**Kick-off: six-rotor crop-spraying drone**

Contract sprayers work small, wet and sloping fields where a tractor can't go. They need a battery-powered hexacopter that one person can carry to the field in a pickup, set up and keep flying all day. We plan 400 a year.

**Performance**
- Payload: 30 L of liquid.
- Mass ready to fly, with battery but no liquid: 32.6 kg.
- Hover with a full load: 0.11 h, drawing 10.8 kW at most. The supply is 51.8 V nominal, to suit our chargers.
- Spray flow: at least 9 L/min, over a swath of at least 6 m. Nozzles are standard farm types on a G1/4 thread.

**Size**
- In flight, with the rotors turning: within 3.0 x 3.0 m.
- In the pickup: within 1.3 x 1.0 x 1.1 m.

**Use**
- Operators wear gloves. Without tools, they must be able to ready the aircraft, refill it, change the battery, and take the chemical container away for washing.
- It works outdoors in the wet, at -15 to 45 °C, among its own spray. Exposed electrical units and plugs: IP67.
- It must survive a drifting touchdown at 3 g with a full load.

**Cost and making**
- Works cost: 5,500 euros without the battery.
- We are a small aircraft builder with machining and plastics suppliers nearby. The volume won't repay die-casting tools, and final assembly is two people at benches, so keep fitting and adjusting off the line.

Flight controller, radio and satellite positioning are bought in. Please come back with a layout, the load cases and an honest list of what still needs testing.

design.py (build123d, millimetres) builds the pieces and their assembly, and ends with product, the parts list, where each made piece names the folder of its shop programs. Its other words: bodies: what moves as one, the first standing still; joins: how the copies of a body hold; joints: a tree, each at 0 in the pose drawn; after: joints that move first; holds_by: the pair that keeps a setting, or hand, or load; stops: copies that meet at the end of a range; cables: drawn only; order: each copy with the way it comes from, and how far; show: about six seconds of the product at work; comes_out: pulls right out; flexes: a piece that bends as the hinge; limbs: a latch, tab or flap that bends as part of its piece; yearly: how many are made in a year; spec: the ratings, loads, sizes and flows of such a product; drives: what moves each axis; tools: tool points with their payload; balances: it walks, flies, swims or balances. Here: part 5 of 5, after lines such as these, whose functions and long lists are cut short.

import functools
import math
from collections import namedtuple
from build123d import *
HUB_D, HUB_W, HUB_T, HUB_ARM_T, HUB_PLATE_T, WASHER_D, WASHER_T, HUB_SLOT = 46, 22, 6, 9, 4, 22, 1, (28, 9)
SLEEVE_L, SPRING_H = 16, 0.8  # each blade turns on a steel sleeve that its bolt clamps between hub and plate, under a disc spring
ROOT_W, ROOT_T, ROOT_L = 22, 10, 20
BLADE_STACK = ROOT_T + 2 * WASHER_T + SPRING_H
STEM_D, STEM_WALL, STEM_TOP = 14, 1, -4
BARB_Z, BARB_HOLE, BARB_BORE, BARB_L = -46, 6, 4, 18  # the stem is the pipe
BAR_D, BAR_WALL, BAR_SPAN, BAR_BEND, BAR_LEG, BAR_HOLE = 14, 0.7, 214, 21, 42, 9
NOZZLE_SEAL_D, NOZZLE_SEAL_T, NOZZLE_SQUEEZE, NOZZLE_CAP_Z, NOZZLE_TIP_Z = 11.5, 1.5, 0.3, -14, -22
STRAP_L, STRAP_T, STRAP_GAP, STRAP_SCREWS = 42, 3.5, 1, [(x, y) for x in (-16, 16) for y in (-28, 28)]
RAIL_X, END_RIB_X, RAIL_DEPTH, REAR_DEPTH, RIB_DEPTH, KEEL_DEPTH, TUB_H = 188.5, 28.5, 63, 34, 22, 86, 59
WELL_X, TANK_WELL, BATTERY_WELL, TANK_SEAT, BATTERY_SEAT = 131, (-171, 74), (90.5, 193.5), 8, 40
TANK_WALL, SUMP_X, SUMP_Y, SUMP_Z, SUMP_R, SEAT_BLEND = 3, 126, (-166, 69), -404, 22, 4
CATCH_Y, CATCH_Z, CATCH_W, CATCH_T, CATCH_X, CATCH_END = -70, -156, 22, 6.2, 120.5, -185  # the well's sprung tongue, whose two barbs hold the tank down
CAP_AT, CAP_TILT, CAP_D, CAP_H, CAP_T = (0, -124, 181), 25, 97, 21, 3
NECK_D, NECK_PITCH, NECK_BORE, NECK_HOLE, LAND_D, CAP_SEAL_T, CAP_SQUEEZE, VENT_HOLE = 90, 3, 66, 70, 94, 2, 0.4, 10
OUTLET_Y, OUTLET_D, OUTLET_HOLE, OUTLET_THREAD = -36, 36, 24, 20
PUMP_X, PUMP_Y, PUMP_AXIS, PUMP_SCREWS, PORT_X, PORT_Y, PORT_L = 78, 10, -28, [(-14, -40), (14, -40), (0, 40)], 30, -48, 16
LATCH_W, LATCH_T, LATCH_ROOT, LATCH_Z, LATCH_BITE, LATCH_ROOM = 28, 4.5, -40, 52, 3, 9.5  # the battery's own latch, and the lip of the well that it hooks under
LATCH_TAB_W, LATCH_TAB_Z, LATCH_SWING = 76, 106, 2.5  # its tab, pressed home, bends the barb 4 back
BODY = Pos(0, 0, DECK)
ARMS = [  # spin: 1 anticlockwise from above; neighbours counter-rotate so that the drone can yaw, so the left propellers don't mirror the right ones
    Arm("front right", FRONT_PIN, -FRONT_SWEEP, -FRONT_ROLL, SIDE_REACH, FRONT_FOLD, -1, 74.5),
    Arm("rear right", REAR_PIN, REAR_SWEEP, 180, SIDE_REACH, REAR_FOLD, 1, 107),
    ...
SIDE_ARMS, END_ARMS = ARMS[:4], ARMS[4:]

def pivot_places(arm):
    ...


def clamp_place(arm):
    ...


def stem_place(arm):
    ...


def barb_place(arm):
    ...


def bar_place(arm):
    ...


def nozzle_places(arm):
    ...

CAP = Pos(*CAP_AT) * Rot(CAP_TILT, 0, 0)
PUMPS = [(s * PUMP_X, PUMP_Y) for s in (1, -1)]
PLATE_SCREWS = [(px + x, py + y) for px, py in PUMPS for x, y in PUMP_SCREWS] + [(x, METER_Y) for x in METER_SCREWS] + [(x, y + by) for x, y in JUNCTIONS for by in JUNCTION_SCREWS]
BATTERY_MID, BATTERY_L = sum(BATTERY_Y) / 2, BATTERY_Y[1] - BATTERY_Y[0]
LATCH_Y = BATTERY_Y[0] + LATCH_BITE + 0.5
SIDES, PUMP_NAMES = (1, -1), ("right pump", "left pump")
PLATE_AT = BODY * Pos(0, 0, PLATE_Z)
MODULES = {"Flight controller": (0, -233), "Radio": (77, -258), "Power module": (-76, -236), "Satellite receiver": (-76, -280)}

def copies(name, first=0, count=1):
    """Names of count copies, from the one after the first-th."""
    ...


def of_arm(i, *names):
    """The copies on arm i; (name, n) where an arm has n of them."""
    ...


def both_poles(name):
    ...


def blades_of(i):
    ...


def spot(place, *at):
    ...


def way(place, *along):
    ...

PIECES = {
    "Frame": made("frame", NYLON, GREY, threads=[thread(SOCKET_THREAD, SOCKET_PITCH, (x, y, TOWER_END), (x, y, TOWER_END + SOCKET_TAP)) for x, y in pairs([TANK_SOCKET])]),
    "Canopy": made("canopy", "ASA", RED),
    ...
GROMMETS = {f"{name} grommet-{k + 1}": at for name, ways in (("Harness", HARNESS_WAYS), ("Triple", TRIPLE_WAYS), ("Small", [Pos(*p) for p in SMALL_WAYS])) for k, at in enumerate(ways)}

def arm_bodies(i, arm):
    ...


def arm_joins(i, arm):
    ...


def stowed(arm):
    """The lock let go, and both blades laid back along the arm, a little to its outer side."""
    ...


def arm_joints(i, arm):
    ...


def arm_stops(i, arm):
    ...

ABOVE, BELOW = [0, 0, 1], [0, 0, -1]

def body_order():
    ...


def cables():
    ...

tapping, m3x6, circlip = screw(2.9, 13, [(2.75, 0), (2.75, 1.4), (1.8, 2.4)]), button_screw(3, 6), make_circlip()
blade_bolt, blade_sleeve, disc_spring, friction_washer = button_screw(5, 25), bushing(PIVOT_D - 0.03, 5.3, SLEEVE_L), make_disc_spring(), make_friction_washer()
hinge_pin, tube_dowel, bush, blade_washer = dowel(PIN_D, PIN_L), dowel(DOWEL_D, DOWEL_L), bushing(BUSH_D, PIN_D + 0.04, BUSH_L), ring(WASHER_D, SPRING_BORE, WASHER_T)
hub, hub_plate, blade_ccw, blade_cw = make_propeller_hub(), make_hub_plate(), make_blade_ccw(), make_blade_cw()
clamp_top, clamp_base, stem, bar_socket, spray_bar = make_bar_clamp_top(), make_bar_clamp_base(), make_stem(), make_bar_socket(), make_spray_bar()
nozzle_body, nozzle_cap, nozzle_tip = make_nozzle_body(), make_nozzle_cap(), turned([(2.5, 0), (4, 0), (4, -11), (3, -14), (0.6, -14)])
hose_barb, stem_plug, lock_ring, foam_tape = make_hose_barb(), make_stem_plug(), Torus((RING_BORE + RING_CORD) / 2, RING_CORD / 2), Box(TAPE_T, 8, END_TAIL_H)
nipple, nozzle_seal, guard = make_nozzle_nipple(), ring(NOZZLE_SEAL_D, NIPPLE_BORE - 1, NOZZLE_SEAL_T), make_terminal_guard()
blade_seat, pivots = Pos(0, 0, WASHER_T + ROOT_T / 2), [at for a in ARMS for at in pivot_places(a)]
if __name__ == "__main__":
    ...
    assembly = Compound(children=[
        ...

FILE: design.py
        *[at * Pos(0, 0, WASHER_T + ROOT_T) * blade_washer for at in pivots],  # Thrust washer
        *[at * Pos(0, 0, BLADE_STACK - SPRING_H) * disc_spring for at in pivots],  # Disc spring
        *[at * Pos(0, 0, BLADE_STACK + HUB_PLATE_T) * blade_bolt for at in pivots],  # Blade bolt
        *[at * blade_seat * blade_ccw for a in ARMS if a.spin > 0 for at in pivot_places(a)],  # Blade CCW
        *[at * blade_seat * blade_cw for a in ARMS if a.spin < 0 for at in pivot_places(a)],  # Blade CW
        *[clamp_place(a) * clamp_top for a in SIDE_ARMS],  # Bar clamp top
        *[clamp_place(a) * clamp_base for a in SIDE_ARMS],  # Bar clamp base
        *[clamp_place(a) * Pos(x, y, STRAP_GAP / 2 + 3) * tapping for a in SIDE_ARMS for x, y in STRAP_SCREWS],  # Strap screw
        *[stem_place(a) * stem for a in SIDE_ARMS],  # Stem
        *[stem_place(a) * Pos(0, 0, STEM_TOP) * stem_plug for a in SIDE_ARMS],  # Stem plug
        *[barb_place(a) * hose_barb for a in SIDE_ARMS],  # Hose barb
        *[bar_place(a) * Pos(0, 0, BAR_D / 2) * bar_socket for a in SIDE_ARMS],  # Bar socket
        *[bar_place(a) * spray_bar for a in SIDE_ARMS],  # Spray bar
        *[at * nipple for a in SIDE_ARMS for at in nozzle_places(a)],  # Nozzle nipple
        *[at * nozzle_body for a in SIDE_ARMS for at in nozzle_places(a)],  # Nozzle body
        *[at * Pos(0, 0, NOZZLE_SQUEEZE - NOZZLE_SEAL_T) * nozzle_seal for a in SIDE_ARMS for at in nozzle_places(a)],  # Nozzle seal
        *[at * Pos(0, 0, NOZZLE_CAP_Z) * nozzle_cap for a in SIDE_ARMS for at in nozzle_places(a)],  # Nozzle cap
        *[at * Pos(0, 0, NOZZLE_TIP_Z) * nozzle_tip for a in SIDE_ARMS for at in nozzle_places(a)],  # Nozzle tip
    ])

HOSTS = ["Canopy-1"] * 4 + ["Rear cover-1"] * 6 + ["Frame-1"] * 12  # of the inserts
SELF_ADHESIVE = [("Bumper-1", "Nose housing-1"), ("Bumper-2", "Frame-1"), ("Canopy seal-1", "Frame-1"), ("Box seal-1", "Frame-1"), ("Foam tape-1", "End fork-1"), ("Foam tape-2", "End fork-1"), ("Level sensor-1", "Pump plate-1")]
product = {
    "name": "Six-rotor 30 L agricultural spraying drone (hexacopter)",
    "yearly": 400,
    "pieces": PIECES,
    "bodies": {
        "frame": ["Frame-1"],
        **{name: parts for i, arm in enumerate(ARMS) for name, parts in arm_bodies(i, arm).items()},
        "tank": ["Tank-1", "Filler neck-1", "Outlet-1", "Strainer-1", "Pump plate-1", "Flow meter-1", "Level sensor-1", *copies("Standoff", 0, 4), *copies("Plate screw", 0, 4), *copies("Pump housing", 0, 2),
                 *copies("Junction box", 0, 2), *copies("Pump screw", 0, len(PLATE_SCREWS))],
        "cap": ["Filler cap-1", "Cap seal-1", "Cap vent-1"],
        "battery": ["Battery-1", "Battery handle-1"],
        "battery latch": ["Battery latch-1"],
        **{f"{name} shaft": copies("Pump rotor", k) for k, name in enumerate(PUMP_NAMES)},
    },
    "joins": [
        *[join for i, arm in enumerate(ARMS) for join in arm_joins(i, arm)],
        *[[f"Insert-{k + 1}", host, "press"] for k, host in enumerate(HOSTS)],  # melted in hot
        *[[grommet, "Frame-1", "snap"] for grommet in GROMMETS],
        *[[f"{name}-1", "Electronics deck-1", "glue"] for name in MODULES],  # by double-sided foam tape
        *[[c, "Tank-1", "weld"] for c in copies("Standoff", 0, 4) + ["Outlet-1", "Filler neck-1"]],  # spin-welded
        *[[f"{name}-{k + 1}", f"Skid-{k % 2 + 1}", how] for name, how in (("Skid sleeve", "glue"), ("Skid plug", "press")) for k in range(4)],
        *[[c, host, "glue"] for c, host in SELF_ADHESIVE],  # by their own adhesive backing
        *[[c, "Power board-1", "press"] for c in ["Battery socket-1", *both_poles("terminal")]],
        ["Cap vent-1", "Filler cap-1", "snap"], ["Cap seal-1", "Filler cap-1", "press"], *[[strap_name, "Brace-1", "clamp"] for strap_name in copies("Radar strap", 0, 2)],
    ],
    "joints": [
        *[joint for i, arm in enumerate(ARMS) for joint in arm_joints(i, arm)],
        # Tank and battery are lifted by their handles, and fall back onto their seats, where their catches snap in.
        # The tank's two plugs and two hose couplings are undone before it is lifted; here they stay on the frame
        {"name": "tank lift", "type": "slide", "on": "frame", "moves": "tank", "at": spot(BODY, 0, -50, 0), "axis": [0, 0, 1], "range": [0, 500], "comes_out": True, "after": {"tank catch": 6}, "holds_by": "hand"},
        {"name": "battery lift", "type": "slide", "on": "frame", "moves": "battery", "at": spot(BODY, 0, BATTERY_MID, 0), "axis": [0, 0, 1], "range": [0, 300], "comes_out": True, "after": {"battery catch": LATCH_SWING}, "holds_by": "hand"},
        {"name": "battery catch", "type": "hinge", "on": "battery", "moves": "battery latch", "at": spot(BODY, 0, LATCH_Y + LATCH_T / 2, LATCH_ROOT), "axis": [-1, 0, 0], "range": [0, LATCH_SWING], "flexes": "Battery latch-1"},
        {"name": "filler", "type": "screw", "on": "tank", "moves": "cap", "at": spot(BODY * CAP, 0, 0, -CAP_H / 2), "axis": way(CAP, 0, 0, 1), "pitch": NECK_PITCH, "range": [0, 1980], "comes_out": True},
        *[{"name": name, "type": "hinge", "on": "tank", "moves": f"{name} shaft", "at": spot(PLATE_AT, x, y, PUMP_AXIS), "axis": [0, 1, 0]} for name, (x, y) in zip(PUMP_NAMES, PUMPS)],
    ],
    "limbs": [
        {"name": "tank catch", "of": "Frame-1", "box": [[CATCH_X - 1, CATCH_Y - CATCH_W, CATCH_END - 1], [WELL_X + 10, CATCH_Y + CATCH_W, -KEEL_DEPTH - 0.5]],
         "at": spot(BODY, WELL_X + CATCH_T / 2, CATCH_Y, -KEEL_DEPTH), "axis": [0, -1, 0], "range": [0, 6]},
    ],
    "stops": [
        *[stop for i, arm in enumerate(ARMS) for stop in arm_stops(i, arm)],
        {"joint": "tank lift", "at": 0, "between": ["Tank-1", "Frame-1"]},
        {"joint": "battery lift", "at": 0, "between": ["Battery-1", "Frame-1"]},
    ],
    "drives": [  # a rotor lifts 109 N at 3600 rpm and 4.1 N m, which hovers the full drone, and 185 N at 4650 rpm and 6.9 N m
        *[{"joint": f"{arm.name} rotor", "by": of_arm(i, "Stator", "Magnet ring"), "rated": 5, "peak": 10, "speed": 28000} for i, arm in enumerate(ARMS)],
        *[{"joint": name, "by": [f"Pump housing-{k + 1}", f"Pump rotor-{k + 1}"], "rated": 0.18, "peak": 0.4, "speed": 18000} for k, name in enumerate(PUMP_NAMES)],
    ],
    "tools": [{"on": "Tank-1", "at": spot(BODY, 0, -50, -120), "payload_kg": 30}],
    "balances": True,

    # Supply rails
    #   51.8 V (60.9 full), 210 A in loaded hover, 480 A at full thrust, 690 A for a second: battery, anti-spark socket, power board in its sealed box.
    #     Six speed controllers, 35 A each in hover, 80 A at full thrust and 115 A at most, by two guarded 160 A screw terminals (plus M5, minus M4) and one harness each with its throttle pair;
    #     each drives its stator by three 12 AWG phase leads, and its 12 V arm lamp.
    #     Two pumps, 1.2 A each, with their own drivers, by a fuse each and the right plug under the tail. Power module, 1 A, by a fuse and the red lead in the left rail.
    #     Each fuse on this rail breaks 1500 A at 350 V.
    #   12 V, 3 A: power module to signal hub; from there, by a fuse each, the radio with its fan, the camera, and the radar by the lead on the left front leg.
    #   5 V, 1 A, which never leaves the bay: regulator on the signal hub, behind a diode and a store that outlasts a blowing fuse; flight controller and satellite receiver.
    #   5 V, 0.5 A: fused, short-proof regulator on the power board; tail lamp and, through the left plug, flow meter and level sensor.
    #   The trunk in the left rail takes the throttle and pump signals aft and the sensors' forward; the pumps' go on through the left plug.
    #   There is no stop button: the radio disarms the drives, and lifting the battery isolates them.
    "cables": cables(),
    "order": body_order(),
    "show": [
        {"move": {**{f"{arm.name} rotor": 1440 * arm.spin for arm in ARMS}, **{name: 1440 for name in PUMP_NAMES}}, "seconds": 3, "steady": True},
        {"move": {joint: value + (1440 * arm.spin if "rotor" in joint else 0) for arm in ARMS for joint, value in stowed(arm).items()}, "seconds": 1.2},
        {"move": {f"{arm.name} fold": arm.fold for arm in ARMS if "rear" not in arm.name}, "seconds": 1.3},
        {"move": {f"{arm.name} fold": arm.fold for arm in ARMS if "rear" in arm.name}, "seconds": 1.3},
    ],
    "spec": {
        "grams": 32600,
        "volts": 51.8, "watts": 10800, "run_hours": 0.11, "use": "outdoor, wet", "celsius": [-15, 45],
        "ip": 67,  # of the potted units and sealed plugs; the bay and the power board's box have foam seals, grommets and breathers against spray and washing, and their boards are varnished
        "loads": [*[{"on": f"Propeller hub-{k}", "newtons": 185, "way": ABOVE} for k in (1, 2, 5)], {"on": "Tank-1", "newtons": 300, "way": BELOW},  # full thrust, and a full tank
                  {"on": blades_of(0)[0], "newtons": 2180, "way": way(pivot_places(ARMS[0])[0], 1, 0, 0), "at": spot(pivot_places(ARMS[0])[0], 45, 0, WASHER_T + ROOT_T / 2)}],  # a blade's pull at 4650 rpm
        "flows": [{"of": "water", "bar": 0.05, "in": spot(BODY, 0, OUTLET_Y, SUMP_Z + 10), "out": spot(PLATE_AT, 0, OUTLET_Y + 28, PUMP_AXIS), "bore": 8},
                  *[{"of": "water", "bar": 4.8, "in": spot(barb_place(ARMS[0]), 0, 0, BARB_L - 3), "out": spot(at, 0, 0, NOZZLE_TIP_Z - 12), "bore": 1} for at in nozzle_places(ARMS[0])]],
    },
}
